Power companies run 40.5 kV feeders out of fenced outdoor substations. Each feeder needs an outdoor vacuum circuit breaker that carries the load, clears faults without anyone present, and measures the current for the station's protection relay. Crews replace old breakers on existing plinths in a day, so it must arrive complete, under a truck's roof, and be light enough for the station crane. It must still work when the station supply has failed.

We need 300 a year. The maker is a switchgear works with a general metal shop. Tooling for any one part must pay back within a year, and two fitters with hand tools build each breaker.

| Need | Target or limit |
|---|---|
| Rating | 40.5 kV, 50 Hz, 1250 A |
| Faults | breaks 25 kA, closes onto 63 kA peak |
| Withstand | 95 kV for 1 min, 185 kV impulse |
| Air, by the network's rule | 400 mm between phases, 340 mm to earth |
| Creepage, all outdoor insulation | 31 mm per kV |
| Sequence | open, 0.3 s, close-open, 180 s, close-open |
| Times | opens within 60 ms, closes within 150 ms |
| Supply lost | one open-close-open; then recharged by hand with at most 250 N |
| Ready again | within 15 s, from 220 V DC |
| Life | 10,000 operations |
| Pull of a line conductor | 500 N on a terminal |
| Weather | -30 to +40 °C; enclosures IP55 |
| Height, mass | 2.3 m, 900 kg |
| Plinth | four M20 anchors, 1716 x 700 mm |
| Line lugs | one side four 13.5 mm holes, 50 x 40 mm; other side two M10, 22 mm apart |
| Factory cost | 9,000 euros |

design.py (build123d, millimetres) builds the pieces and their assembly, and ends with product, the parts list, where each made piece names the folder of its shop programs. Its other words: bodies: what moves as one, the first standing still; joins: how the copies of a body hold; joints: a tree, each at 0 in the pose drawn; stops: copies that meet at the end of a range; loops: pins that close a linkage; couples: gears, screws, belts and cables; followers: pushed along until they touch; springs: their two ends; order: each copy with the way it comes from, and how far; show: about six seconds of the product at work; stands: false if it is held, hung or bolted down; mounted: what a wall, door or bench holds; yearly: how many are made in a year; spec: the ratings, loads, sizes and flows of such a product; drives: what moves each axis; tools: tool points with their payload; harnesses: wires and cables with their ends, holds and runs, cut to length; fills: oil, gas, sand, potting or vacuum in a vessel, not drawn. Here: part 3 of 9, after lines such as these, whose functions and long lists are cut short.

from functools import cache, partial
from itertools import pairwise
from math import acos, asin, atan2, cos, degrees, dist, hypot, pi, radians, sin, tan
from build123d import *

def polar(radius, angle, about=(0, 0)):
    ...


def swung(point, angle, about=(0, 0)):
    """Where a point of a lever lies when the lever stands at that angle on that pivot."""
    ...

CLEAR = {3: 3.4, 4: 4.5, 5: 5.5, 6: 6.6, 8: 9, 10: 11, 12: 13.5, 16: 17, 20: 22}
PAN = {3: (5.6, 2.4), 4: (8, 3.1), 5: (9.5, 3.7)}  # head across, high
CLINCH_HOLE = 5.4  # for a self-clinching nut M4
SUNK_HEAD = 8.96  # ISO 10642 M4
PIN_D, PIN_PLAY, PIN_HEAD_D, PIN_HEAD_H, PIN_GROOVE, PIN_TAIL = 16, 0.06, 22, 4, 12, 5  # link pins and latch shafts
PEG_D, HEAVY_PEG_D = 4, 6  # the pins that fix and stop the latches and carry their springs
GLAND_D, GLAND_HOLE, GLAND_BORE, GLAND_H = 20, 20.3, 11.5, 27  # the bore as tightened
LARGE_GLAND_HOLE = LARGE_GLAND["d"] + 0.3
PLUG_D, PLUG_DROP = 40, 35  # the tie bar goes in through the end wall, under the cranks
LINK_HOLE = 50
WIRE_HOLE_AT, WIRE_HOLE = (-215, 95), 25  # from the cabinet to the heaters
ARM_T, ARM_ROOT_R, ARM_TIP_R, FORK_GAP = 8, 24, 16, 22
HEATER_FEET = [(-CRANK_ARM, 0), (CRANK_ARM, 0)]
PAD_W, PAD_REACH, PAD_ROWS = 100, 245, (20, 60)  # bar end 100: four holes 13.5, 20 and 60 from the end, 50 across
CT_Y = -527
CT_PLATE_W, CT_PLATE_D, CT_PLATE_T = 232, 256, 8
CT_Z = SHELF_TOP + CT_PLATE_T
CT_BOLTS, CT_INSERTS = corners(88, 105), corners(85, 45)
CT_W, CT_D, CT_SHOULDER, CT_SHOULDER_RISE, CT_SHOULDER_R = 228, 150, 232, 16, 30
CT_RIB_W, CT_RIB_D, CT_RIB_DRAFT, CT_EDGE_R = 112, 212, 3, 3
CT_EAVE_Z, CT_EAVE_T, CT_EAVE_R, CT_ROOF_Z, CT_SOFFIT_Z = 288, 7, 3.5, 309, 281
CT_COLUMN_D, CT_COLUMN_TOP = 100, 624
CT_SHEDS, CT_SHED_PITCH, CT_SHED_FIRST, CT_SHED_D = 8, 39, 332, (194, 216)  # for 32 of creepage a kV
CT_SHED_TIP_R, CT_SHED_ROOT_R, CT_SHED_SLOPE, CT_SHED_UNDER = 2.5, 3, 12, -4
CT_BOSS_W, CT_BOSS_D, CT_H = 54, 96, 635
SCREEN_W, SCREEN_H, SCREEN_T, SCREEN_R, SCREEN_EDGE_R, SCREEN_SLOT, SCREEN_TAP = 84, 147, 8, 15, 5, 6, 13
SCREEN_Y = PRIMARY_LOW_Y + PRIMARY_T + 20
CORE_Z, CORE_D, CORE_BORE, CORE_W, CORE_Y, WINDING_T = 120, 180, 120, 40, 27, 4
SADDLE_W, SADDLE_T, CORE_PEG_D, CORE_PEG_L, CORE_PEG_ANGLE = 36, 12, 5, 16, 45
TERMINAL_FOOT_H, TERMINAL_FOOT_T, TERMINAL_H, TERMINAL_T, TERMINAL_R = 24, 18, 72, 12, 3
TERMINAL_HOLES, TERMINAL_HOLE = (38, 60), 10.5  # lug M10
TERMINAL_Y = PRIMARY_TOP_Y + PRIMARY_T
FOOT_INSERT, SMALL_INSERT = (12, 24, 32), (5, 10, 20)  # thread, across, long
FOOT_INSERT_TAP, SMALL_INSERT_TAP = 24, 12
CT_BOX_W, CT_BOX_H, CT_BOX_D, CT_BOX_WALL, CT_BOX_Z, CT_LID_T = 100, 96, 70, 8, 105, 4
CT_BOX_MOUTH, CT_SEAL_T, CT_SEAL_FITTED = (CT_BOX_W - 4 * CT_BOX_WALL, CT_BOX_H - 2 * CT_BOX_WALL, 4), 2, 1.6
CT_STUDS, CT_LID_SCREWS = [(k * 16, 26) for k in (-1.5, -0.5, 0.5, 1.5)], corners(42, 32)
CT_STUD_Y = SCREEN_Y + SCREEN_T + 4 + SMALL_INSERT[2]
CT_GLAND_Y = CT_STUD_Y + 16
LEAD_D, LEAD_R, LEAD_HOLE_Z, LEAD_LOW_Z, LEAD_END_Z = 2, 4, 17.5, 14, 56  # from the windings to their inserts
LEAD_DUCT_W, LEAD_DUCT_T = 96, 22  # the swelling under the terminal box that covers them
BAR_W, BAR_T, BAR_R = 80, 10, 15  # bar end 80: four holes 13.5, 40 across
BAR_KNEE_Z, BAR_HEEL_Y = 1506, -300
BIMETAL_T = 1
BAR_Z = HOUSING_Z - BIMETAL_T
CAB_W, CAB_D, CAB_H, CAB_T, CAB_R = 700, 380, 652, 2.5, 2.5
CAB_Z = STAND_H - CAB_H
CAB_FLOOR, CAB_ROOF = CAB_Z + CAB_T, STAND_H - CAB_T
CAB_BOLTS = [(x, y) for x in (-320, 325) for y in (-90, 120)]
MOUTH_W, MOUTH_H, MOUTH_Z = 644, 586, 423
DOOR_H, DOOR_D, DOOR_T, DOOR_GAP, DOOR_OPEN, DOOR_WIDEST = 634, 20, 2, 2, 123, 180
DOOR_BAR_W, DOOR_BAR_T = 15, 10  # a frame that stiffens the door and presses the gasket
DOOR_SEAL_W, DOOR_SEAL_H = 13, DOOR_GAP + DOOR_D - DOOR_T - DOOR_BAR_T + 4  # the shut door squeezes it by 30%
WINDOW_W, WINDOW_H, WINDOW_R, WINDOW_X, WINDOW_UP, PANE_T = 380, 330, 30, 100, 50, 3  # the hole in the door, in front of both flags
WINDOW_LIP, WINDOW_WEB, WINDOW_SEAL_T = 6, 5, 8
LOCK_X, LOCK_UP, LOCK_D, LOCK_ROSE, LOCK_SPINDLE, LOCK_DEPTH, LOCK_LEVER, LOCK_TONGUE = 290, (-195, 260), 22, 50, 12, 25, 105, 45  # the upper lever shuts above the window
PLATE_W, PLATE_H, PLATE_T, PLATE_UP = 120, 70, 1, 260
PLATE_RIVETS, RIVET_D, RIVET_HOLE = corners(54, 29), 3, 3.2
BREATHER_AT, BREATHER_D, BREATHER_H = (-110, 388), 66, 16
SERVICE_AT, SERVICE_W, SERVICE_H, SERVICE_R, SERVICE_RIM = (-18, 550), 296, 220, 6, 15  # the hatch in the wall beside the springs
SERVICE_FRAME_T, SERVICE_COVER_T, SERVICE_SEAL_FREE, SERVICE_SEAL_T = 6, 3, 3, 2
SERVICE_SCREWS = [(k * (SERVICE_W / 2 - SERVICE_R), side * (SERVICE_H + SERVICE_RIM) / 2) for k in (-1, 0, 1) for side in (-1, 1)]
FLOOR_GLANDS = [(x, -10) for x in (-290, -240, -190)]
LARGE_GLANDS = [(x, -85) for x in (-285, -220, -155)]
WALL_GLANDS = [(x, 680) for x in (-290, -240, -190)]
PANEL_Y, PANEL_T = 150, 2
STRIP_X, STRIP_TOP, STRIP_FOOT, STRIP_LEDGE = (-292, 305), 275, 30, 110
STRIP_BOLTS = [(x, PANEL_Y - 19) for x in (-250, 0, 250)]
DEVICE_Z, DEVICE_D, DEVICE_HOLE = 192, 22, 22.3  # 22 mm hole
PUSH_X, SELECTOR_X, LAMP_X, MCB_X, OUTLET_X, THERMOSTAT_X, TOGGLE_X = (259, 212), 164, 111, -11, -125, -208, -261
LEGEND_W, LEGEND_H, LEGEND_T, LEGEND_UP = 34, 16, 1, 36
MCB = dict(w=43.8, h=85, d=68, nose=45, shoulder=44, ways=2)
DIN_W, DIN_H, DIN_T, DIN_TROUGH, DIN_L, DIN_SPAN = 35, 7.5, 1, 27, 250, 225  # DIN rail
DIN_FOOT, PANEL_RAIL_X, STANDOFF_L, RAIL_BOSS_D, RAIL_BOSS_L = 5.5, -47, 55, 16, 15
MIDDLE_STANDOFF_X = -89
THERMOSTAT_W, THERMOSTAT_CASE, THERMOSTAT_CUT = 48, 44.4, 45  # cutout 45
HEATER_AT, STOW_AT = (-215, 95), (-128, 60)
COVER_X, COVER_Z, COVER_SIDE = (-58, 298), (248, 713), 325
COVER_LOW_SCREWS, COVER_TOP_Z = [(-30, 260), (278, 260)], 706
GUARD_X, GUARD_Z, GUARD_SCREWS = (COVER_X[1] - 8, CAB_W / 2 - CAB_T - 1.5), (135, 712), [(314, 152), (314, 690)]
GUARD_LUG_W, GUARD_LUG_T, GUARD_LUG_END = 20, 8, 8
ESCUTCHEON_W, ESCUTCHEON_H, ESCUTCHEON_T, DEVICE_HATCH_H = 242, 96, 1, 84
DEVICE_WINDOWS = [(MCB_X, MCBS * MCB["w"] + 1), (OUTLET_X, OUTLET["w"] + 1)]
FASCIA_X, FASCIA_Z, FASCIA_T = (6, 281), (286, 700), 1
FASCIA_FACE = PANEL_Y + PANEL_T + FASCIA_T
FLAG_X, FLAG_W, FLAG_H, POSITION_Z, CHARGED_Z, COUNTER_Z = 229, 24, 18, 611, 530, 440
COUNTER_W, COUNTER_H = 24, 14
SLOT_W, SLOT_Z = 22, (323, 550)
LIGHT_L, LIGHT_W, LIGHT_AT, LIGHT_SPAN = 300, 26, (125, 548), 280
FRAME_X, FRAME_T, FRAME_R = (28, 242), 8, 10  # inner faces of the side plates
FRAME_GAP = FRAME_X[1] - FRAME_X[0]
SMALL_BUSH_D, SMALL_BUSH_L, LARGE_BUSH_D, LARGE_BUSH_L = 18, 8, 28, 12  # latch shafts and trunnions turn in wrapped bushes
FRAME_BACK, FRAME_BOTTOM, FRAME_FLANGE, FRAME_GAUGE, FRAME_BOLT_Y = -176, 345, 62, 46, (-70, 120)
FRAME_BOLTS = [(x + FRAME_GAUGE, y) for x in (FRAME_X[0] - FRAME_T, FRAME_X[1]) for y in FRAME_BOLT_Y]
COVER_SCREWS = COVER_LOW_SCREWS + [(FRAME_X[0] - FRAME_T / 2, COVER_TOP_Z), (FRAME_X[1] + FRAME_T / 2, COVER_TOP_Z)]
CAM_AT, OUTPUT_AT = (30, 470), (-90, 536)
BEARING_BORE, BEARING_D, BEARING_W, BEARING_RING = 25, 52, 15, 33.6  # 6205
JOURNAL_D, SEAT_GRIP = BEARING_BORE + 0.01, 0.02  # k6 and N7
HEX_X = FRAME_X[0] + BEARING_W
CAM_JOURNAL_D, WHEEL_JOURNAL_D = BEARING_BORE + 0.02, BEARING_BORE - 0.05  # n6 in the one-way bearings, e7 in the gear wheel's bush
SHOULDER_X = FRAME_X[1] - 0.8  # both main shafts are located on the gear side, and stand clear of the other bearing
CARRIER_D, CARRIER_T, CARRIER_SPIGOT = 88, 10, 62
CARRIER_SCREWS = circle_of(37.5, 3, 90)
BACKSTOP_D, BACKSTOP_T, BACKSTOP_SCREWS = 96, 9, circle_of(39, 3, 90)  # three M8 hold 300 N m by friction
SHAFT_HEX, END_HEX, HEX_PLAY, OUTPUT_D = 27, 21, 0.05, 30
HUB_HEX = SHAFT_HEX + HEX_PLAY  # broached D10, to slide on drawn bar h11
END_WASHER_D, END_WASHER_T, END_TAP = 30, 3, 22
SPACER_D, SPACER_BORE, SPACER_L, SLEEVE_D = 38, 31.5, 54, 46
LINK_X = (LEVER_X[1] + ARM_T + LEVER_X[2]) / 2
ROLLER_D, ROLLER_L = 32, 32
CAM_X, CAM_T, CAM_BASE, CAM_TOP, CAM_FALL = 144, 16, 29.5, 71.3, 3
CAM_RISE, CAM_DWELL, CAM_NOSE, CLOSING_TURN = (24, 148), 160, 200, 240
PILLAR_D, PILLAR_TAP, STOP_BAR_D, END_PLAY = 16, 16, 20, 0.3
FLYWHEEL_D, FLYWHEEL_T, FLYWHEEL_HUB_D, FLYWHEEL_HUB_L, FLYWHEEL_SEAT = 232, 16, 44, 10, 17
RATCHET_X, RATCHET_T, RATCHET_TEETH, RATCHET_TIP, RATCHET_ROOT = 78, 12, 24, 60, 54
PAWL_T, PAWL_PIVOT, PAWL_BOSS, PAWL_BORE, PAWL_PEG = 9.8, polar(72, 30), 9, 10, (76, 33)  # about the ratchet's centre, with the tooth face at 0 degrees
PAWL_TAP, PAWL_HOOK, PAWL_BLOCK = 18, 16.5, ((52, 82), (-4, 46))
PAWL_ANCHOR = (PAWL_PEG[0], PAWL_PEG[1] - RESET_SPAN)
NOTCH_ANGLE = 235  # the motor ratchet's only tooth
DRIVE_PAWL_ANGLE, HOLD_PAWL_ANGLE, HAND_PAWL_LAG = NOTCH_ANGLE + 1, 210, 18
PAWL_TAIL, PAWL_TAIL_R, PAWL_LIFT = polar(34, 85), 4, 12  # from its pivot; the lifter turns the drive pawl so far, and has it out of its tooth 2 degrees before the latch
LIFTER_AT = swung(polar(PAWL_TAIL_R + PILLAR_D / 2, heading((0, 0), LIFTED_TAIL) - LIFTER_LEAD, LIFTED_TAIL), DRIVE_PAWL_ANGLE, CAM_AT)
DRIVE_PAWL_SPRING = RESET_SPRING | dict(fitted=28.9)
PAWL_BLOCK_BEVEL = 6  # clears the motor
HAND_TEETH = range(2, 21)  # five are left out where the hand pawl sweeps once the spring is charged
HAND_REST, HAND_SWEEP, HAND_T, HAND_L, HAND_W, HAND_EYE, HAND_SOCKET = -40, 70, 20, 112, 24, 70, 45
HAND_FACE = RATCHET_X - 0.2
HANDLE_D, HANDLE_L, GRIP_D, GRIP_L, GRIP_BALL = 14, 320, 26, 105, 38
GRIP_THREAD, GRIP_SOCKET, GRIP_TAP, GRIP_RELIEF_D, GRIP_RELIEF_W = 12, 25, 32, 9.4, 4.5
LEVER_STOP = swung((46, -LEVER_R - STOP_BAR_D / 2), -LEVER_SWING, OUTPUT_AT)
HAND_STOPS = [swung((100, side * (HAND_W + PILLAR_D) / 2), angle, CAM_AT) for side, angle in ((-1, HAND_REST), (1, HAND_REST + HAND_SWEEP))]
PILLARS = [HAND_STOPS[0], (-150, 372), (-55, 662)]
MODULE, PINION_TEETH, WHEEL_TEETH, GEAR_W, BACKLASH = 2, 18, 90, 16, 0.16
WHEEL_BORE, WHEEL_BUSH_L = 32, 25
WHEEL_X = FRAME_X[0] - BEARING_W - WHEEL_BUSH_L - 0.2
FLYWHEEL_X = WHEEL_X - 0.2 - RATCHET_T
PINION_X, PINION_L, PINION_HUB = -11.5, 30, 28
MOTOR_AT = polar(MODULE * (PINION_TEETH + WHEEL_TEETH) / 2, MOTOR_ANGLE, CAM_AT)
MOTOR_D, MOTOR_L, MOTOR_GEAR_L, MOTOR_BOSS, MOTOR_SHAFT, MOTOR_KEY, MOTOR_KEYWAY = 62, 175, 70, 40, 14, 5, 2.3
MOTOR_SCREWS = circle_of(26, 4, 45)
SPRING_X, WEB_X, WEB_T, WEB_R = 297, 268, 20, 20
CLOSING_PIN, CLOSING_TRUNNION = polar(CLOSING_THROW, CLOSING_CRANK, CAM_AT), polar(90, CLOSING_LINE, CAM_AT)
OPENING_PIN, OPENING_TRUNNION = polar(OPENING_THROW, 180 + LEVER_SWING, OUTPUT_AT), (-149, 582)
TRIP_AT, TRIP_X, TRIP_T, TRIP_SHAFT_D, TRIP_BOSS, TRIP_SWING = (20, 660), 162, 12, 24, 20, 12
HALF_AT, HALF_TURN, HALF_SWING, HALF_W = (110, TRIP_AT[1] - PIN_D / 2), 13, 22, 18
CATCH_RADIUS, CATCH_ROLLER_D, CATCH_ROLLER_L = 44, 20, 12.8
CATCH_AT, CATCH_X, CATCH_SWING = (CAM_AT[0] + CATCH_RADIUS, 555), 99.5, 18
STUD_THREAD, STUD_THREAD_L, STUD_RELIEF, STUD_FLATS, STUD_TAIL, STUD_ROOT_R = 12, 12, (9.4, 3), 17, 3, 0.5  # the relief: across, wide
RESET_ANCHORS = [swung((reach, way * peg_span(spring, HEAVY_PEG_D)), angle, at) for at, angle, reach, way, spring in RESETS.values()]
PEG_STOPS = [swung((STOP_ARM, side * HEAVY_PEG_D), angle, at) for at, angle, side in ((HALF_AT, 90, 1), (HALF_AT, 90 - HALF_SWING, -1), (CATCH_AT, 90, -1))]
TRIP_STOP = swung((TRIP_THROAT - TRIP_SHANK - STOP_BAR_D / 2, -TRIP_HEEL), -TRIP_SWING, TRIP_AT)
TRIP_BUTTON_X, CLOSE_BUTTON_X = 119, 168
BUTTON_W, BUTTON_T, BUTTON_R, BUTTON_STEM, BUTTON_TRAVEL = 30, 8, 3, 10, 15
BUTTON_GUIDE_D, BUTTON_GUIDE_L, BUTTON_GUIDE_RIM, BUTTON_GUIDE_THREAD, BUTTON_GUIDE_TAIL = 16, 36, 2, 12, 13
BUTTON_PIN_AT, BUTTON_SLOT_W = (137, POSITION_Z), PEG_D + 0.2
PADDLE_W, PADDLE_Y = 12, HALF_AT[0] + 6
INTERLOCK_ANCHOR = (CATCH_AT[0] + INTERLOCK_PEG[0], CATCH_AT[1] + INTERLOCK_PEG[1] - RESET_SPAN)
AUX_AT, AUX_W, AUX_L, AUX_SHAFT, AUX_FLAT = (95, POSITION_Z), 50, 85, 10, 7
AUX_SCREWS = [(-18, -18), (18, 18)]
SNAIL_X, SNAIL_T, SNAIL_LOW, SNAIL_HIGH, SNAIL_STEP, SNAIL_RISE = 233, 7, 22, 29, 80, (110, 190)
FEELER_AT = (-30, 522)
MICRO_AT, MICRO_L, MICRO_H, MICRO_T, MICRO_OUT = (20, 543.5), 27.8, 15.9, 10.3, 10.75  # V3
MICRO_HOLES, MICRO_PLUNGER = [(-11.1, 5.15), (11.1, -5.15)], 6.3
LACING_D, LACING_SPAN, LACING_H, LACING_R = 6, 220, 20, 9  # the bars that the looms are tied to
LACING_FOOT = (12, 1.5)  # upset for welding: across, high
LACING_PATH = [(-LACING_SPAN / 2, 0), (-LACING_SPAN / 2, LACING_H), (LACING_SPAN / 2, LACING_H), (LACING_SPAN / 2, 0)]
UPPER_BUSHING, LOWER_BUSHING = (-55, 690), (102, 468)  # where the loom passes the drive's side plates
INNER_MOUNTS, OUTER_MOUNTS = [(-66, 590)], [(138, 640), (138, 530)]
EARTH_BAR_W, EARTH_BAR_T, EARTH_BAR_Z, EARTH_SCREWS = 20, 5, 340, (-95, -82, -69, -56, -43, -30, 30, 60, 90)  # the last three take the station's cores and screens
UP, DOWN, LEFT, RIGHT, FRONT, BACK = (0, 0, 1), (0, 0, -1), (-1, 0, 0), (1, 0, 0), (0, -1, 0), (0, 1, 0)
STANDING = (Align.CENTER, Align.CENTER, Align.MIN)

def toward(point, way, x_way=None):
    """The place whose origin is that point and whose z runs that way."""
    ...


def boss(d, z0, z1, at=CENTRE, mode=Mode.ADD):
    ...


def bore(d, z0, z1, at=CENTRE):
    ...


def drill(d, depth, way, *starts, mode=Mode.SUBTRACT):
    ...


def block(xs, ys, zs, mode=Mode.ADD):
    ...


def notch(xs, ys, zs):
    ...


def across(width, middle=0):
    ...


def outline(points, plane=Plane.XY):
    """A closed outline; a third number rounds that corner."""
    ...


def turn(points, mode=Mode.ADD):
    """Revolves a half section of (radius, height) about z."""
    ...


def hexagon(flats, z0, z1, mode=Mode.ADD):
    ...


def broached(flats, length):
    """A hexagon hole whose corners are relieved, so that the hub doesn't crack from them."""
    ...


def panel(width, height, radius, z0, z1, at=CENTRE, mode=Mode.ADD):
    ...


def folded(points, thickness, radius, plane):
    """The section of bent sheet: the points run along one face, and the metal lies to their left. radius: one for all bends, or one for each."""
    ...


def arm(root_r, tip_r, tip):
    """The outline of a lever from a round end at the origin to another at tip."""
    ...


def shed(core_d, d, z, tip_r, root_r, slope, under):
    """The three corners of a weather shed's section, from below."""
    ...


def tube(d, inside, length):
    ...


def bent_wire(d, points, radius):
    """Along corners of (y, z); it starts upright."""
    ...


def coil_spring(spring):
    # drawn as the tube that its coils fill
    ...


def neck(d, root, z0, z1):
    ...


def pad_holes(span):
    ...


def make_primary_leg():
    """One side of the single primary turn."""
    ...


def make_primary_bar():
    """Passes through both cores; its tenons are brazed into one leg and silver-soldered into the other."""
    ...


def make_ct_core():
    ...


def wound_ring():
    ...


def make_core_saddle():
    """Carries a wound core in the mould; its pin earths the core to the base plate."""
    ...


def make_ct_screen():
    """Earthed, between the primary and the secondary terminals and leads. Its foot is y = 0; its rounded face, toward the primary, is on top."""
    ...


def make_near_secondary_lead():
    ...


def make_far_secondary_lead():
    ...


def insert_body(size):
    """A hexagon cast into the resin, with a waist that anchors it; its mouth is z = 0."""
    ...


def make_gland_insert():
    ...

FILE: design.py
def make_terminal_insert():
    thread, d, _ = SMALL_INSERT
    with BuildPart() as part:
        add(insert_body(SMALL_INSERT))
        bore(thread, 0, SMALL_INSERT_TAP)
        drill(LEAD_D + 0.1, d, BACK, (0, -d / 2, LEAD_HOLE_Z))
    return part.part


CORE_PLACES = [toward((0, y, CORE_Z), BACK) * Rot(Z=90 - CORE_PEG_ANGLE) for y in (-CORE_Y, CORE_Y)]
STUD_PLACES = [toward((x, CT_STUD_Y, CT_BOX_Z + z), FRONT) for x, z in CT_STUDS]
CT_GLAND_PLACE = Pos(0, CT_GLAND_Y, CT_BOX_Z - CT_BOX_H / 2)
SCREEN_PLACE, SCREEN_SCREW = toward((0, SCREEN_Y + SCREEN_T, 0), FRONT), [(0, SCREEN_Y + SCREEN_T / 2)]
SADDLE_PLACES = [Pos(0, y) for y in (-CORE_Y, CORE_Y)]
FAR_LEAD_PLACES, NEAR_LEAD_PLACES = ([Pos(x, 0) for x, _ in studs] for studs in (CT_STUDS[::3], CT_STUDS[1:3]))
LID_PLACES = [toward((x, CT_RIB_D / 2 + CT_BOX_D, CT_BOX_Z + z), FRONT) for x, z in CT_LID_SCREWS]


def make_ct_body():
    """Cast round the cores (the wide part), the primary loop (the rib) and its two leads (the column)."""
    wing, rib, deep = CT_W / 2, CT_RIB_W / 2, CT_RIB_D / 2
    column = [(0, CT_ROOF_Z - 5), (CT_COLUMN_D / 2, CT_ROOF_Z - 5)]
    for k in range(CT_SHEDS):
        column += shed(CT_COLUMN_D, CT_SHED_D[k % 2], CT_SHED_FIRST + k * CT_SHED_PITCH, CT_SHED_TIP_R, CT_SHED_ROOT_R, CT_SHED_SLOPE, CT_SHED_UNDER)
    shoulder = [(wing, 0), (wing, CT_SHOULDER, CT_SHOULDER_R), (rib - 10, CT_SHOULDER + CT_SHOULDER_RISE, CT_SHOULDER_R)]
    roof = [(rib, 0), (rib, CT_SOFFIT_Z, 10), (wing, CT_EAVE_Z, CT_EAVE_R), (wing, CT_EAVE_Z + CT_EAVE_T, CT_EAVE_R), (rib, CT_ROOF_Z, CT_SHOULDER_R)]
    ridge = [polar(-CT_W, CT_RIB_DRAFT, (0, deep)), (0, deep), polar(CT_W, -CT_RIB_DRAFT, (0, deep))]  # drafted from the mould's parting
    with BuildPart() as spine:
        extrude(outline(roof + [(-x, *rest) for x, *rest in roof[::-1]], Plane.XZ), deep + 1, both=True)
        extrude(outline([(side * x, side * y) for side in (1, -1) for x, y in ridge[::-1]]), CT_ROOF_Z + 1, mode=Mode.INTERSECT)
        fillet([edge for edge in spine.edges() if abs(edge.center().Y) > rib and abs(edge.center().X) > 1 and edge.center().Z > 1], CT_EDGE_R)
    with BuildPart() as body:
        extrude(outline(shoulder + [(-x, *rest) for x, *rest in shoulder[::-1]], Plane.XZ), CT_D / 2, both=True)
        fillet([edge for face in body.faces().filter_by(Axis.Y) for edge in face.edges() if edge.center().Z > 1], 8)
        add(spine.part)
        turn([*column, (CT_COLUMN_D / 2, CT_COLUMN_TOP), (0, CT_COLUMN_TOP)])
        panel(CT_BOSS_W, CT_BOSS_D, 5, CT_COLUMN_TOP - 12, CT_H)
        # the secondary terminal box
        with BuildSketch(Plane.XZ.offset(-deep - CT_BOX_D)):
            with Locations((0, CT_BOX_Z)):
                RectangleRounded(CT_BOX_W, CT_BOX_H, 6)
        extrude(amount=CT_BOX_D + CT_BOX_WALL)
        panel(LEAD_DUCT_W, 2 * LEAD_DUCT_T, 6, 0, CT_BOX_Z, [(0, deep)])
        with BuildSketch(Plane.XZ.offset(-deep - CT_BOX_D)):
            with Locations((0, CT_BOX_Z)):
                RectangleRounded(*CT_BOX_MOUTH)
        extrude(amount=deep + CT_BOX_D - CT_STUD_Y, mode=Mode.SUBTRACT)
        bore(GLAND_D, CT_BOX_Z - CT_BOX_H / 2, CT_BOX_Z, [(0, CT_GLAND_Y)])
        # the room of what is cast in
        bore(CORE_PEG_D, 0, CORE_Z - CORE_D / 2 + 1, [(0, y) for y in (-CORE_Y, CORE_Y)])
        bore(5, 0, SCREEN_TAP + 1, SCREEN_SCREW)
        for shape, places in (
            (make_primary_leg(), [Rot(Z=0), Rot(Z=180)]),
            (make_primary_bar(), [toward((0, 0, CORE_Z), BACK)]),
            (wound_ring(), CORE_PLACES),
            (make_ct_core(), CORE_PLACES),
            (make_core_saddle(), SADDLE_PLACES),
            (make_ct_screen(), [SCREEN_PLACE]),
            (make_near_secondary_lead(), NEAR_LEAD_PLACES),
            (make_far_secondary_lead(), FAR_LEAD_PLACES),
            (make_gland_insert(), [CT_GLAND_PLACE]),
            (insert_body(FOOT_INSERT), [Pos(x, y) for x, y in CT_INSERTS]),
            (insert_body(SMALL_INSERT), STUD_PLACES + LID_PLACES),
        ):
            with Locations(*places):
                add(shape, mode=Mode.SUBTRACT)
    return body.part


def make_ct_base_plate():
    with BuildPart() as plate:
        panel(CT_PLATE_W, CT_PLATE_D, 6, 0, CT_PLATE_T)
        bore(CLEAR[12], 0, CT_PLATE_T, CT_BOLTS + CT_INSERTS)
        bore(CLEAR[4], 0, CT_PLATE_T, SCREEN_SCREW)
        with Locations(*SCREEN_SCREW):
            Cone(SUNK_HEAD / 2, 0, SUNK_HEAD / 2, align=STANDING, mode=Mode.SUBTRACT)
    return plate.part


def make_ct_box_lid():
    with BuildPart() as lid:
        panel(CT_BOX_W, CT_BOX_H, 6, 0, CT_LID_T)
        bore(CLEAR[5], 0, CT_LID_T, CT_LID_SCREWS)
    return lid.part


def make_ct_lid_gasket():
    with BuildPart() as gasket:
        panel(CT_BOX_W, CT_BOX_H, 6, 0, CT_SEAL_T)
        panel(*CT_BOX_MOUTH, 0, CT_SEAL_T, mode=Mode.SUBTRACT)
        bore(CLEAR[5], 0, CT_SEAL_T, CT_LID_SCREWS)
    return gasket.part


def make_link_bar():
    """From under the middle housing's pad (z = 0, on the pole's axis) up to the transformer's terminal. It is tinned; the paint stops short of both joints."""
    face, foot = CT_Y + TERMINAL_Y + TERMINAL_FOOT_T, CT_Z + CT_H - BAR_Z
    path = [(face, foot + TERMINAL_H), (face, BAR_KNEE_Z - BAR_Z), (BAR_HEEL_Y, -BAR_T), (BAR_W - PAD_REACH, -BAR_T)]
    with BuildPart() as bar:
        extrude(folded(path, BAR_T, BAR_R, Plane.YZ), BAR_W / 2, both=True)
        bore(CLEAR[12], -BAR_T, 0, pad_holes(BAR_W / 2))
        drill(CLEAR[10], BAR_T + 1, BACK, *[(0, face, foot + z) for z in TERMINAL_HOLES])
    return bar.part


def make_bimetal_plate():
    """Its aluminium side lies on the pad, its copper side on the link bar, both in joint compound."""
    with BuildPart() as plate:
        block(across(BAR_W), (-PAD_REACH, BAR_W - PAD_REACH), (0, BIMETAL_T))
        bore(CLEAR[12], 0, BIMETAL_T, pad_holes(BAR_W / 2))
    return plate.part


# ---------------------------------------------------------------- cabinet


def make_cabinet_shell():
    x, front, back = CAB_W / 2, -CAB_D / 2, CAB_D / 2 - CAB_T
    with BuildPart() as shell:
        extrude(folded([(-x, back), (-x, front), (x, front), (x, back)], CAB_T, CAB_R, Plane.XY), CAB_H)
        drill(GLAND_HOLE, CAB_T, BACK, *[(gland_x, front, z - CAB_Z) for gland_x, z in WALL_GLANDS])
        drill(PLUG_D + 0.3, CAB_T, LEFT, (x, BREATHER_AT[0], BREATHER_AT[1] - CAB_Z))
        with BuildSketch(Plane.YZ.offset(x)), Locations((SERVICE_AT[0], SERVICE_AT[1] - CAB_Z)):
            RectangleRounded(SERVICE_W, SERVICE_H, SERVICE_R)
            with Locations(*SERVICE_SCREWS):
                Circle(CLEAR[5] / 2)
        extrude(amount=-CAB_T, mode=Mode.SUBTRACT)
    return shell.part


def service_plate(thickness, hole, opening=True):
    with BuildPart() as plate:
        panel(SERVICE_W + 2 * SERVICE_RIM, SERVICE_H + 2 * SERVICE_RIM, SERVICE_R + SERVICE_RIM, 0, thickness)
        if opening:
            panel(SERVICE_W, SERVICE_H, SERVICE_R, 0, thickness, mode=Mode.SUBTRACT)
        bore(hole, 0, thickness, SERVICE_SCREWS)
    return plate.part


def make_service_frame():
    """Welded inside the wall, round the hatch through which the auxiliary switch and the screws of both spring rods come out."""
    return service_plate(SERVICE_FRAME_T, 5)


def make_service_gasket():
    return service_plate(SERVICE_SEAL_FREE, CLEAR[5])


def make_service_cover():
    return service_plate(SERVICE_COVER_T, CLEAR[5], opening=False)


def cabinet_plan():
    x, y = CAB_W / 2 - CAB_T, CAB_D / 2 - CAB_T
    return outline([(-x, -y, CAB_R), (x, -y, CAB_R), (x, y), (-x, y)])


def make_cabinet_floor():
    with BuildPart() as floor:
        extrude(cabinet_plan(), CAB_T)
        bore(GLAND_HOLE, 0, CAB_T, FLOOR_GLANDS)  # gland hole M20
        bore(LARGE_GLAND_HOLE, 0, CAB_T, LARGE_GLANDS)  # gland hole M32
        bore(CLEAR[6], 0, CAB_T, STRIP_BOLTS)
    return floor.part


def make_cabinet_roof():
    """Bolted under the linkage box on a bead of sealant that runs round all its holes."""
    with BuildPart() as roof:
        extrude(cabinet_plan(), CAB_T)
        bore(CLEAR[10], 0, CAB_T, CAB_BOLTS + FRAME_BOLTS)
        bore(LINK_HOLE, 0, CAB_T, [(LINK_X, 0)])
        bore(WIRE_HOLE, 0, CAB_T, [WIRE_HOLE_AT])
    return roof.part


def make_rail_boss():
    return tube(RAIL_BOSS_D, 5, RAIL_BOSS_L)


def make_lacing_bar():
    with BuildPart() as bar:
        add(bent_wire(LACING_D, LACING_PATH, LACING_R))
        boss(LACING_FOOT[0], 0, LACING_FOOT[1], [(0, y) for y in across(LACING_SPAN)])
    return bar.part


def make_earth_bar():
    with BuildPart() as bar:
        block(across(DIN_L), across(EARTH_BAR_W), (0, EARTH_BAR_T))
        bore(CLEAR[5], 0, EARTH_BAR_T, [(x, 0) for x in across(DIN_SPAN)])
        bore(5, 0, EARTH_BAR_T, [(x, 0) for x in EARTH_SCREWS])
    return bar.part


def make_door_frame():
    with BuildPart() as frame:
        block(across(CAB_W), (0, CAB_H), (0, CAB_T))
        panel(MOUTH_W, MOUTH_H, 4, 0, CAB_T, [(0, MOUTH_Z - CAB_Z)], Mode.SUBTRACT)
    return frame.part


def make_door_gasket():
    with BuildPart() as gasket:
        panel(MOUTH_W + 2 * DOOR_SEAL_W, MOUTH_H + 2 * DOOR_SEAL_W, 8, 0, DOOR_SEAL_H)
        panel(MOUTH_W, MOUTH_H, 4, 0, DOOR_SEAL_H, mode=Mode.SUBTRACT)
    return gasket.part


def make_door():
    """A pan whose outer face is z = 0; its hinge edge is at +x."""
    x, y, corner = CAB_W / 2, DOOR_H / 2, 2 * DOOR_T
    with BuildPart() as door:
        extrude(folded([(x, -DOOR_D), (x, 0), (-x, 0), (-x, -DOOR_D)], DOOR_T, DOOR_T, Plane.XZ), y - corner, both=True)
        extrude(folded([(y, -DOOR_D), (y, 0), (-y, 0), (-y, -DOOR_D)], DOOR_T, DOOR_T, Plane.YZ), x - corner, both=True)
        panel(WINDOW_W, WINDOW_H, WINDOW_R, -DOOR_T, 0, [(-WINDOW_X, WINDOW_UP)], Mode.SUBTRACT)
        bore(DEVICE_HOLE, -DOOR_T, 0, [(-LOCK_X, up) for up in LOCK_UP])
        bore(RIVET_HOLE, -DOOR_T, 0, [(x, PLATE_UP + y) for x, y in PLATE_RIVETS])
    return door.part


def door_bar(length):
    with BuildPart() as bar:
        block(across(length), across(DOOR_BAR_W), (0, DOOR_BAR_T))
    return bar.part


def make_door_rail():
    return door_bar(MOUTH_W + DOOR_SEAL_W + DOOR_BAR_W)


def make_door_stile():
    return door_bar(MOUTH_H + DOOR_SEAL_W - DOOR_BAR_W)


def window_ring(grown, thickness, mode=Mode.ADD):
    panel(WINDOW_W + 2 * grown, WINDOW_H + 2 * grown, WINDOW_R + grown, *across(thickness), mode=mode)


def make_window_seal():
    """H section: the door's sheet in the outer groove, the pane in the inner one."""
    with BuildPart() as seal:
        window_ring(WINDOW_LIP, WINDOW_SEAL_T)
        window_ring(WINDOW_LIP + 1, DOOR_T, Mode.SUBTRACT)
        window_ring(0, DOOR_T)
        window_ring(-WINDOW_WEB, PANE_T, Mode.SUBTRACT)
        window_ring(-WINDOW_WEB - WINDOW_LIP, WINDOW_SEAL_T, Mode.SUBTRACT)
    return seal.part


def make_window_pane():
    with BuildPart() as pane:
        window_ring(-WINDOW_WEB, PANE_T)
    return pane.part


def make_rating_plate():
    with BuildPart() as plate:
        panel(PLATE_W, PLATE_H, 3, 0, PLATE_T)
        bore(RIVET_HOLE, 0, PLATE_T, PLATE_RIVETS)
    return plate.part


def make_control_panel():
    """Stands on the cabinet's floor (z = 0) with its face on y = 0; a ledge beside the drive carries the heater and the handle."""
    top, row = STRIP_TOP - CAB_FLOOR, DEVICE_Z - CAB_FLOOR
    with BuildPart() as strip:
        section = folded([(-STRIP_FOOT, 0), (0, 0), (0, top), (-STRIP_LEDGE, top)], PANEL_T, PANEL_T, Plane.YZ.offset(STRIP_X[0]))
        extrude(section, STRIP_X[1] - STRIP_X[0])
        notch((COVER_X[0] - 4, STRIP_X[1]), (-STRIP_LEDGE, 0), (top - 3 * PANEL_T, top))
        drill(DEVICE_HOLE, PANEL_T, FRONT, *[(x, 0, row) for x in (*PUSH_X, SELECTOR_X, LAMP_X)])
        drill(6.2, PANEL_T, FRONT, (TOGGLE_X, 0, row))
        drill(CLEAR[5], PANEL_T, FRONT, *[(x, 0, row) for x in (*across(DIN_SPAN, PANEL_RAIL_X), MIDDLE_STANDOFF_X)])
        drill(CLINCH_HOLE, PANEL_T, FRONT, *[(x, 0, z - CAB_FLOOR) for x, z in COVER_LOW_SCREWS])
        for x, width, height in (*[(*window, DEVICE_HATCH_H) for window in DEVICE_WINDOWS], (THERMOSTAT_X, THERMOSTAT_CUT, THERMOSTAT_CUT)):
            notch(across(width, x), (-PANEL_T, 0), across(height, row))
        bore(CLEAR[6], 0, PANEL_T, [(x, y - PANEL_Y) for x, y in STRIP_BOLTS])
        bore(CLEAR[5], top - PANEL_T, top, [(HEATER_AT[0] + x, HEATER_AT[1] - PANEL_Y) for x, _ in HEATER_FEET])
        bore(HANDLE_D + 0.4, top - PANEL_T, top, [(STOW_AT[0], STOW_AT[1] - PANEL_Y)])
    return strip.part

def make_escutcheon():
    """Covers the terminal screws of the breakers and the outlet. It comes off with the rail's outer screws, while the middle one holds the rail."""
    with BuildPart() as plate:
        panel(ESCUTCHEON_W, ESCUTCHEON_H, 3, 0, ESCUTCHEON_T)
        for x, width in DEVICE_WINDOWS:
            notch(across(width, PANEL_RAIL_X - x), across(MCB["nose"] + 1), (0, ESCUTCHEON_T))  # cover window 46
        bore(CLEAR[5], 0, ESCUTCHEON_T, [(x, 0) for x in across(DIN_SPAN)])
        bore(PAN[5][0] + 1.5, 0, ESCUTCHEON_T, [(PANEL_RAIL_X - MIDDLE_STANDOFF_X, 0)])
    return plate.part


def fascia_openings(y, ease=0):
    """Cuts the flag windows, the counter's and the buttons' holes and the handle's slot in a face that lies at y."""
    with BuildSketch(Plane.XZ.offset(-y)) as sketch:
        with Locations((FLAG_X, POSITION_Z - COVER_Z[0]), (FLAG_X, CHARGED_Z - COVER_Z[0])):
            RectangleRounded(FLAG_W, FLAG_H, 1)
        with Locations((FLAG_X, COUNTER_Z - COVER_Z[0])):
            Rectangle(COUNTER_W + ease, COUNTER_H + ease)
        with Locations(*[(x, POSITION_Z - COVER_Z[0]) for x in (TRIP_BUTTON_X, CLOSE_BUTTON_X)]):
            Circle(BUTTON_GUIDE_D / 2 + 0.15)
        with Locations((HAND_FACE - HAND_T / 2, sum(SLOT_Z) / 2 - COVER_Z[0])):
            SlotOverall(SLOT_Z[1] - SLOT_Z[0], SLOT_W, rotation=90)
    extrude(sketch.sketch, PANEL_T, mode=Mode.SUBTRACT)


def make_drive_cover():
    """Guards the drive from the door side and from the terminal bay; its lower edge is z = 0, its back y = 0."""
    high = COVER_Z[1] - COVER_Z[0]
    with BuildPart() as cover:
        extrude(folded([(COVER_X[1], PANEL_T), (COVER_X[0], PANEL_T), (COVER_X[0], -COVER_SIDE)], PANEL_T, PANEL_T, Plane.XY), high)
        notch((COVER_X[0], COVER_X[0] + 3 * PANEL_T), (-COVER_SIDE, PANEL_T), (0, STRIP_TOP + 2 - COVER_Z[0]))
        notch((COVER_X[0], COVER_X[0] + PANEL_T), (-COVER_SIDE, UPPER_BUSHING[0] + 30 - PANEL_Y), (UPPER_BUSHING[1] - 20 - COVER_Z[0], high))  # for the loom
        fascia_openings(PANEL_T)
        drill(CLEAR[4], PANEL_T, BACK, *[(x, 0, z - COVER_Z[0]) for x, z in COVER_SCREWS])
        drill(CLINCH_HOLE, PANEL_T, RIGHT, *[(COVER_X[0], LIGHT_AT[0] - PANEL_Y, z - COVER_Z[0]) for z in across(LIGHT_SPAN, LIGHT_AT[1])])
    return cover.part


def make_spring_guard():
    """Shuts the gap between the cabinet's wall and the drive cover, before the springs and their cranks. x and y are the product's x and z."""
    (inner, wall), (low, high), (step_x, step_z) = GUARD_X, GUARD_Z, (STRIP_X[1] + 1, STRIP_TOP + 2)
    with BuildPart() as guard:
        extrude(outline([(step_x, low, 2), (wall, low, 2), (wall, high, 2), (inner, high, 2), (inner, step_z, 2), (step_x, step_z, 2)]), PANEL_T)
        bore(CLEAR[5], 0, PANEL_T, GUARD_SCREWS)
    return guard.part


def make_guard_lug():
    """Welded to the cabinet's wall; its hole is the origin."""
    with BuildPart() as lug:
        block((-GUARD_LUG_END, CAB_W / 2 - CAB_T - GUARD_SCREWS[0][0]), across(GUARD_LUG_W), across(GUARD_LUG_T))
        bore(5, *across(GUARD_LUG_T))
    return lug.part


def make_fascia():
    with BuildPart() as fascia:
        block(FASCIA_X, (0, FASCIA_T), [z - COVER_Z[0] for z in FASCIA_Z])
        fascia_openings(FASCIA_T, ease=1.5)
    return fascia.part


def make_legend_plate():
    with BuildPart() as plate:
        panel(LEGEND_W, LEGEND_H, 4, 0, LEGEND_T)
    return plate.part


def make_button_guide():
    """The button's pin runs in its slot, which keeps the square head upright and stops it coming out."""
    end, pin = BUTTON_GUIDE_RIM - BUTTON_GUIDE_L, BUTTON_PIN_AT[0] - FASCIA_FACE
    with BuildPart() as guide:
        boss(BUTTON_GUIDE_D + 8, 0, BUTTON_GUIDE_RIM)
        boss(BUTTON_GUIDE_D, -BUTTON_GUIDE_THREAD, 0)
        boss(BUTTON_GUIDE_TAIL, end, 0)
        bore(BUTTON_STEM, end, BUTTON_GUIDE_RIM)
        notch((-BUTTON_GUIDE_D, 0), across(BUTTON_SLOT_W), (end, pin))
        drill(BUTTON_SLOT_W, BUTTON_GUIDE_D, LEFT, (0, 0, pin))
    return guide.part


def make_button():
    """Works a latch by hand; its tip is z = 0."""
    head = FASCIA_FACE + BUTTON_GUIDE_RIM + BUTTON_TRAVEL - PADDLE_Y
    with BuildPart() as button:
        boss(BUTTON_STEM - 0.15, 0, head)
        fillet(button.edges().sort_by(Axis.Z)[0], 4)
        panel(BUTTON_W, BUTTON_W, BUTTON_R, head, head + BUTTON_T)
        drill(PEG_D, BUTTON_STEM, LEFT, (BUTTON_STEM / 2, 0, BUTTON_PIN_AT[0] - PADDLE_Y))
    return button.part


def make_charging_handle():
    """Goes through the fascia's slot into the hand lever; the grip screws onto its stud."""
    shoulder = HANDLE_L - GRIP_SOCKET
    with BuildPart() as handle:
        boss(HANDLE_D - 0.1, 0, shoulder)
        boss(GRIP_THREAD, shoulder, HANDLE_L)
        rims = handle.edges().filter_by(GeomType.CIRCLE).sort_by(Axis.Z)
        chamfer([rims[0], rims[-1]], 1)
        neck(HANDLE_D, GRIP_RELIEF_D, shoulder, shoulder + GRIP_RELIEF_W)
    return handle.part


def make_handle_grip():
    with BuildPart() as grip:
        turn([(0, 0), (GRIP_D / 2 - 3, 0), (GRIP_D / 2, 20), (GRIP_D / 2, GRIP_L - GRIP_BALL / 2), (0, GRIP_L - GRIP_BALL / 2)])
        with Locations((0, 0, GRIP_L - GRIP_BALL / 2)):
            Sphere(GRIP_BALL / 2)
        bore(GRIP_THREAD, 0, GRIP_TAP)
    return grip.part


# ---------------------------------------------------------------- spring drive


def side_plate(holes):
    """Its origin is the cam shaft; x and y are the product's y and z. The top is flanged under the linkage box."""
    holes = [
        *holes,
        (CARRIER_SPIGOT, [CAM_AT, OUTPUT_AT]),
        (6, [swung(screw, 0, OUTPUT_AT) for screw in CARRIER_SCREWS]),
        (SMALL_BUSH_D, [TRIP_AT, HALF_AT, CATCH_AT]),
        (WIRE_HOLE, [UPPER_BUSHING]),
        (CLEAR[8], PILLARS),
        (PIN_D, [LEVER_STOP, TRIP_STOP]),
    ]
    y0, z0 = CAM_AT
    with BuildPart() as plate:
        section = folded([(FRAME_BOTTOM - z0, 0), (CAB_ROOF - z0, 0), (CAB_ROOF - z0, FRAME_FLANGE)], FRAME_T, FRAME_R, Plane.YZ.offset(FRAME_BACK - y0))
        extrude(section, PANEL_Y - FRAME_BACK)
        for d, places in holes:
            bore(d, 0, FRAME_T, [(y - y0, z - z0) for y, z in places])
        drill(CLEAR[10], FRAME_T, FRONT, *[(y - y0, CAB_ROOF - z0, FRAME_GAUGE) for y in FRAME_BOLT_Y])
        drill(4, 12, LEFT, (PANEL_Y - y0, COVER_TOP_Z - z0, FRAME_T / 2))
    return plate.part


def make_gear_side_plate():
    return side_plate([
        (8, [swung(screw, 0, CAM_AT) for screw in BACKSTOP_SCREWS]),
        (SMALL_BUSH_D, [CLOSING_TRUNNION, OPENING_TRUNNION]),
        (MOTOR_BOSS + 0.1, [MOTOR_AT]),
        (CLEAR[5], [swung(screw, 0, MOTOR_AT) for screw in MOTOR_SCREWS]),
        (CLEAR[8], [HAND_STOPS[1], LIFTER_AT]),
        (HEAVY_PEG_D, RESET_ANCHORS + PEG_STOPS),
    ])


def make_spring_side_plate():
    return side_plate([
        (6, [swung(screw, 0, CAM_AT) for screw in CARRIER_SCREWS]),
        (LARGE_BUSH_D, [CLOSING_TRUNNION, OPENING_TRUNNION]),
        (WIRE_HOLE, [LOWER_BUSHING]),
        (4, INNER_MOUNTS + OUTER_MOUNTS),
        (PEG_D, [INTERLOCK_ANCHOR]),
        (AUX_SHAFT + 2, [AUX_AT]),
        (CLEAR[5], [swung(screw, 0, AUX_AT) for screw in AUX_SCREWS]),
        (5, [FEELER_AT]),
        (CLEAR[4], [swung(hole, 0, MICRO_AT) for hole in MICRO_HOLES]),  # wide for their screws: the limit switch is set in them
    ])


def pillar(length, ends):
    with BuildPart() as part:
        boss(PILLAR_D, 0, length)
        for z in ends:
            bore(8, *across(2 * PILLAR_TAP, z))
    return part.part


def make_pillar():
    return pillar(FRAME_GAP, (0, FRAME_GAP))


def make_stop_post():
    return pillar(RATCHET_X - FRAME_X[0], (0,))


def shouldered_bar(d, journal=PIN_D - PIN_PLAY):
    """Caught between the side plates, with a journal in each. z is the product's x."""
    with BuildPart() as bar:
        boss(journal, FRAME_X[0] - FRAME_T, FRAME_X[1] + FRAME_T)
        chamfer(bar.edges().filter_by(GeomType.CIRCLE), 0.5)
        boss(d, FRAME_X[0] + END_PLAY, FRAME_X[1] - END_PLAY)
        fillet([level.sort_by(SortBy.RADIUS)[0] for level in bar.edges().filter_by(GeomType.CIRCLE).group_by(Axis.Z)[2:4]], 0.5)
    return bar.part


def make_stop_bar():
    return shouldered_bar(STOP_BAR_D)


def carrier(d, thickness, screw, screws, seat):
    """The side plate's inner face is z = 0; the bearings lie between the two heights of seat."""
    mouth, floor, top = *seat, FRAME_T + thickness
    with BuildPart() as housing:
        boss(CARRIER_SPIGOT - 0.05, mouth, FRAME_T)
        boss(d, FRAME_T, top)
        if floor >= top:
            boss(CARRIER_SPIGOT - 2, top, floor + 3)
        bore(BEARING_D - SEAT_GRIP, mouth, floor)
        chamfer(housing.edges().group_by(Axis.Z)[0], 0.8)
        bore(BEARING_D - 6, mouth, floor + 3)
        bore(CLEAR[screw], FRAME_T, top, screws)
    return housing.part


def make_bearing_carrier():
    return carrier(CARRIER_D, CARRIER_T, 6, CARRIER_SCREWS, (0, BEARING_W))


def make_backstop_carrier():
    return carrier(BACKSTOP_D, BACKSTOP_T, 8, BACKSTOP_SCREWS, (-BEARING_W, BEARING_W))


def crank_end():
    """The spring side of both main shafts: journal, hexagon and pin hole. z is the product's x."""
    boss(JOURNAL_D, SHOULDER_X, WEB_X)
    hexagon(END_HEX - HEX_PLAY, WEB_X, WEB_X + WEB_T - 0.5)
    drill(6, 2 * WEB_R, BACK, (0, -WEB_R, WEB_X + WEB_T / 2))


def make_cam_shaft():
    seat, end = FLYWHEEL_X + RATCHET_T, FLYWHEEL_X - FLYWHEEL_SEAT + 0.5
    with BuildPart() as shaft:
        hexagon(SHAFT_HEX, HEX_X, SHOULDER_X)
        boss(CAM_JOURNAL_D, HEX_X - 2 * BEARING_W, HEX_X)
        boss(WHEEL_JOURNAL_D, seat, HEX_X - 2 * BEARING_W)
        hexagon(END_HEX - HEX_PLAY, end, seat)
        bore(8, end, end + END_TAP)
        crank_end()
    return shaft.part


def make_flywheel():
    """Stores the closing spring's early work for the contact springs, and so keeps the contacts from slamming. The end bolt lies in its recess."""
    length = FLYWHEEL_HUB_L + FLYWHEEL_T
    with BuildPart() as wheel:
        boss(FLYWHEEL_D, FLYWHEEL_HUB_L, length)
        chamfer(wheel.edges().filter_by(GeomType.CIRCLE), 1)
        boss(FLYWHEEL_HUB_D, 0, FLYWHEEL_HUB_L)
        bore(END_WASHER_D + 4, FLYWHEEL_SEAT, length)
        broached(END_HEX, FLYWHEEL_SEAT)
    return wheel.part


def make_output_shaft():
    with BuildPart() as shaft:
        boss(OUTPUT_D, FRAME_X[0], SHOULDER_X)
        boss(JOURNAL_D, FRAME_X[0] - BEARING_W - 1, FRAME_X[0])
        chamfer(shaft.edges().sort_by(Axis.Z)[0], 1)
        crank_end()
    return shaft.part


def cam_path(part):
    """How far the roller's centre is from the cam shaft at that part of the harmonic rise."""
    return CAM_BASE + ROLLER_D / 2 + (CAM_TOP - CAM_BASE) * (1 - cos(pi * part)) / 2


def cam_flank():
    """Points of the closing cam's harmonic rise, a roller's radius inside the path of the roller's centre."""
    start, end = CAM_RISE
    points = []
    for k in range(17):
        angle, phase = 90 + start + (end - start) * k / 16, pi * k / 16
        radius = cam_path(k / 16)
        climb = (CAM_TOP - CAM_BASE) * sin(phase) * 90 / (end - start)
        points.append(polar(-ROLLER_D / 2, angle - degrees(atan2(climb, radius)), polar(radius, angle)))
    return points


def make_closing_cam():
    """Lifts the roller past closed, dwells while the trip latch drops in, and lets the roller down on to it at 0.15 m/s."""
    flank, brow, nose, heel = cam_flank(), polar(CAM_TOP, 90 + CAM_DWELL), polar(CAM_TOP - CAM_FALL, 90 + CAM_NOSE), polar(CAM_BASE, 75 + CAM_NOSE)
    with BuildPart() as cam:
        with BuildSketch() as face:
            with BuildLine():
                Spline(flank, tangents=[polar(1, 180 + angle) for angle in CAM_RISE])
                RadiusArc(flank[-1], brow, -CAM_TOP)
                ThreePointArc(brow, polar(CAM_TOP - CAM_FALL / 3, 90 + (CAM_DWELL + CAM_NOSE) / 2), nose)
                Line(nose, heel)
                ThreePointArc(heel, polar(CAM_BASE, 0), flank[0])
            make_face()
            fillet(face.vertices().sort_by_distance(heel)[0], 6)
            fillet(face.vertices().sort_by_distance(nose)[0], 3)
        extrude(amount=CAM_T)
        broached(HUB_HEX, CAM_T)
    return cam.part


def make_hand_ratchet():
    """The last stroke of the hand lever ends 2 degrees short of the closing latch; further strokes find no tooth."""
    pitch = 360 / RATCHET_TEETH
    teeth = [corner for k in HAND_TEETH for corner in ((*polar(RATCHET_ROOT, (k - 1) * pitch), 0.6), polar(RATCHET_TIP, k * pitch))]
    with BuildPart() as wheel:
        extrude(outline([(0, 0), teeth[0][:2], *teeth[1:]]), RATCHET_T)
        boss(2 * RATCHET_ROOT, 0, RATCHET_T)
        broached(HUB_HEX, RATCHET_T)
        bore(STUD_THREAD, 0, RATCHET_T, [(CATCH_RADIUS, 0)])
    return wheel.part


def make_motor_ratchet():
    """It has one tooth, over which the drive pawl is lifted once the spring is charged: a motor that runs on turns idly."""
    gap = [swung(corner, NOTCH_ANGLE) for corner in ((RATCHET_TIP + 1, 0), (RATCHET_TIP + 1, RATCHET_TIP), (RATCHET_ROOT, RATCHET_TIP))]
    with BuildPart() as wheel:
        boss(2 * RATCHET_TIP, 0, RATCHET_T)
        extrude(outline([(*polar(RATCHET_ROOT, NOTCH_ANGLE), 0.6), *gap]), RATCHET_T, mode=Mode.SUBTRACT)
        broached(END_HEX, RATCHET_T)
    return wheel.part


def make_pawl():
    """Drawn about the ratchet's centre, with its tip in a tooth."""
    with BuildPart() as pawl:
        extrude(outline([(RATCHET_ROOT, 0, 0.8), (RATCHET_TIP, 0), (69, 14), (71, 27), (PAWL_PEG[0], PAWL_PEG[1] - 4), (PAWL_PEG[0], PAWL_PEG[1] + 4), (64, 43), (57, 31), (59.5, 16)]), PAWL_T)
        boss(2 * PAWL_BOSS, 0, PAWL_T, [PAWL_PIVOT])
        boss(2.5 * PEG_D, 0, PAWL_T, [PAWL_PEG])
        bore(PAWL_BORE, 0, PAWL_T, [PAWL_PIVOT])
        bore(PEG_D, 0, PAWL_T, [PAWL_PEG])
    return pawl.part


def make_drive_pawl():
    """A pawl with a tail for the lifter."""
    with BuildPart() as pawl:
        add(make_pawl())
        extrude(Pos(*PAWL_PIVOT) * arm(PAWL_BOSS - 1, PAWL_TAIL_R, PAWL_TAIL), PAWL_T)
        bore(PAWL_BORE, 0, PAWL_T, [PAWL_PIVOT])
    return pawl.part


def make_pawl_lifter():
    return pillar(round(FRAME_X[0] - FRAME_T - WHEEL_X + PAWL_T), (0,))


def make_drive_pawl_spring():
    return coil_spring(DRIVE_PAWL_SPRING)


def pawl_seat(angle, z0, z1):
    """The tapped hole for a pawl's screw and the hole for its spring's peg."""
    bore(8, z0, z1, [swung(PAWL_PIVOT, angle)])
    bore(PEG_D, z0, z1, [swung(PAWL_ANCHOR, angle)])


def make_pawl_block():
    high, ((x0, x1), (y0, y1)) = HAND_FACE - FRAME_X[0], PAWL_BLOCK
    with BuildPart() as part:
        extrude(outline([(x0, y0), (x1 - PAWL_BLOCK_BEVEL, y0), (x1, y0 + PAWL_BLOCK_BEVEL), (x1, y1), (x0, y1)]), high)
        pawl_seat(0, high - PAWL_TAP, high)
    return part.part


def make_hand_lever():
    half = HAND_W / 2
    side = [(0, 20), (60, 29, 6), (82, 29, 6), (88, half, 4), (HAND_L, half, 2)]
    with BuildPart() as lever:
        extrude(outline([(x, -y, *rest) for x, y, *rest in side] + side[::-1]), HAND_T)
        boss(HAND_EYE, 0, HAND_T)
        bore(SPACER_D, 0, HAND_T)
        pawl_seat(-HAND_PAWL_LAG, 0, HAND_T)
        drill(HANDLE_D, HAND_SOCKET, LEFT, (HAND_L, 0, HAND_T / 2))
    return lever.part


def make_lever_sleeve():
    """Spaces the ratchet from the bearing, and carries the hand lever."""
    length = RATCHET_X - HEX_X
    with BuildPart() as sleeve:
        boss(SPACER_D - 0.08, 0, length)
        boss(SLEEVE_D, length - HAND_T - 6, length - HAND_T - 0.4)
        bore(SPACER_BORE, 0, length)
    return sleeve.part


def make_cam_spacer():
    return tube(SPACER_D, SPACER_BORE, SPACER_L)


def make_snail():
    """Lets the feeler drop once the crank is past dead centre: the motor stops and the flag shows. In closing it starts the motor before the contacts touch."""
    start = CAM_X + CAM_T + SPACER_L
    low, high = SNAIL_RISE
    with BuildPart() as snail:
        with BuildSketch(Plane.XY.offset(SNAIL_X - start)) as face:
            with BuildLine():
                RadiusArc(polar(SNAIL_LOW, SNAIL_STEP), polar(SNAIL_LOW, low), -SNAIL_LOW)
                ThreePointArc(polar(SNAIL_LOW, low), polar((SNAIL_LOW + SNAIL_HIGH) / 2, (low + high) / 2), polar(SNAIL_HIGH, high))
                ThreePointArc(polar(SNAIL_HIGH, high), polar(SNAIL_HIGH, 0), polar(SNAIL_HIGH, SNAIL_STEP))
                Line(polar(SNAIL_HIGH, SNAIL_STEP), polar(SNAIL_LOW, SNAIL_STEP))
            make_face()
            fillet(face.vertices().sort_by_distance(polar(SNAIL_LOW, SNAIL_STEP))[0], 2.2)
        extrude(amount=SNAIL_T)
        boss(SPACER_D, 0, SHOULDER_X - start)
        broached(HUB_HEX, SHOULDER_X - start)
    return snail.part


def gear_outline(teeth):
    """20 degree involute teeth, the first on +x."""
    pitch = MODULE * teeth / 2
    base, root, tip = pitch * cos(radians(20)), pitch - 1.25 * MODULE, pitch + MODULE

    def half_angle(radius):
        pressure = acos(min(base / radius, 1))
        return degrees((pi * MODULE - BACKLASH) / 4 / pitch + tan(radians(20)) - radians(20) - tan(pressure) + pressure)

    with BuildLine(mode=Mode.PRIVATE) as tooth:
        for side in (-1, 1):
            ThreePointArc(*[polar(radius, side * half_angle(radius)) for radius in (max(base, root), pitch, tip)])
            if base > root:
                Line(*[polar(radius, side * half_angle(base)) for radius in (root, base)])
        RadiusArc(polar(tip, -half_angle(tip)), polar(tip, half_angle(tip)), -tip)
        RadiusArc(polar(root, half_angle(root)), polar(root, 360 / teeth - half_angle(root)), -root)
    return Face(Wire([edge.rotate(Axis.Z, k * 360 / teeth) for k in range(teeth) for edge in tooth.edges()]))


def make_gear_wheel():
    with BuildPart() as wheel:
        extrude(gear_outline(WHEEL_TEETH), GEAR_W)
        bore(WHEEL_BORE, 0, GEAR_W)
        pawl_seat(DRIVE_PAWL_ANGLE, 0, GEAR_W)
    return wheel.part


def make_pinion():
    with BuildPart() as pinion:
        extrude(gear_outline(PINION_TEETH), GEAR_W)
        boss(PINION_HUB, GEAR_W, PINION_L)
        bore(MOTOR_SHAFT, 0, PINION_L)
        notch((0, MOTOR_SHAFT / 2 + MOTOR_KEYWAY), across(MOTOR_KEY), (0, PINION_L))  # keyway DIN 6885, 5 wide
        drill(5, PINION_HUB / 2, LEFT, (0, 0, (GEAR_W + PINION_L) / 2))
    return pinion.part


def spring_crank(pin):
    with BuildPart() as crank:
        extrude(arm(WEB_R, ARM_TIP_R, pin), WEB_T)
        broached(END_HEX, WEB_T)
        bore(12, 0, WEB_T, [pin])
        drill(6, 2 * WEB_R + 2, BACK, (0, -WEB_R - 1, WEB_T / 2))
    return crank.part
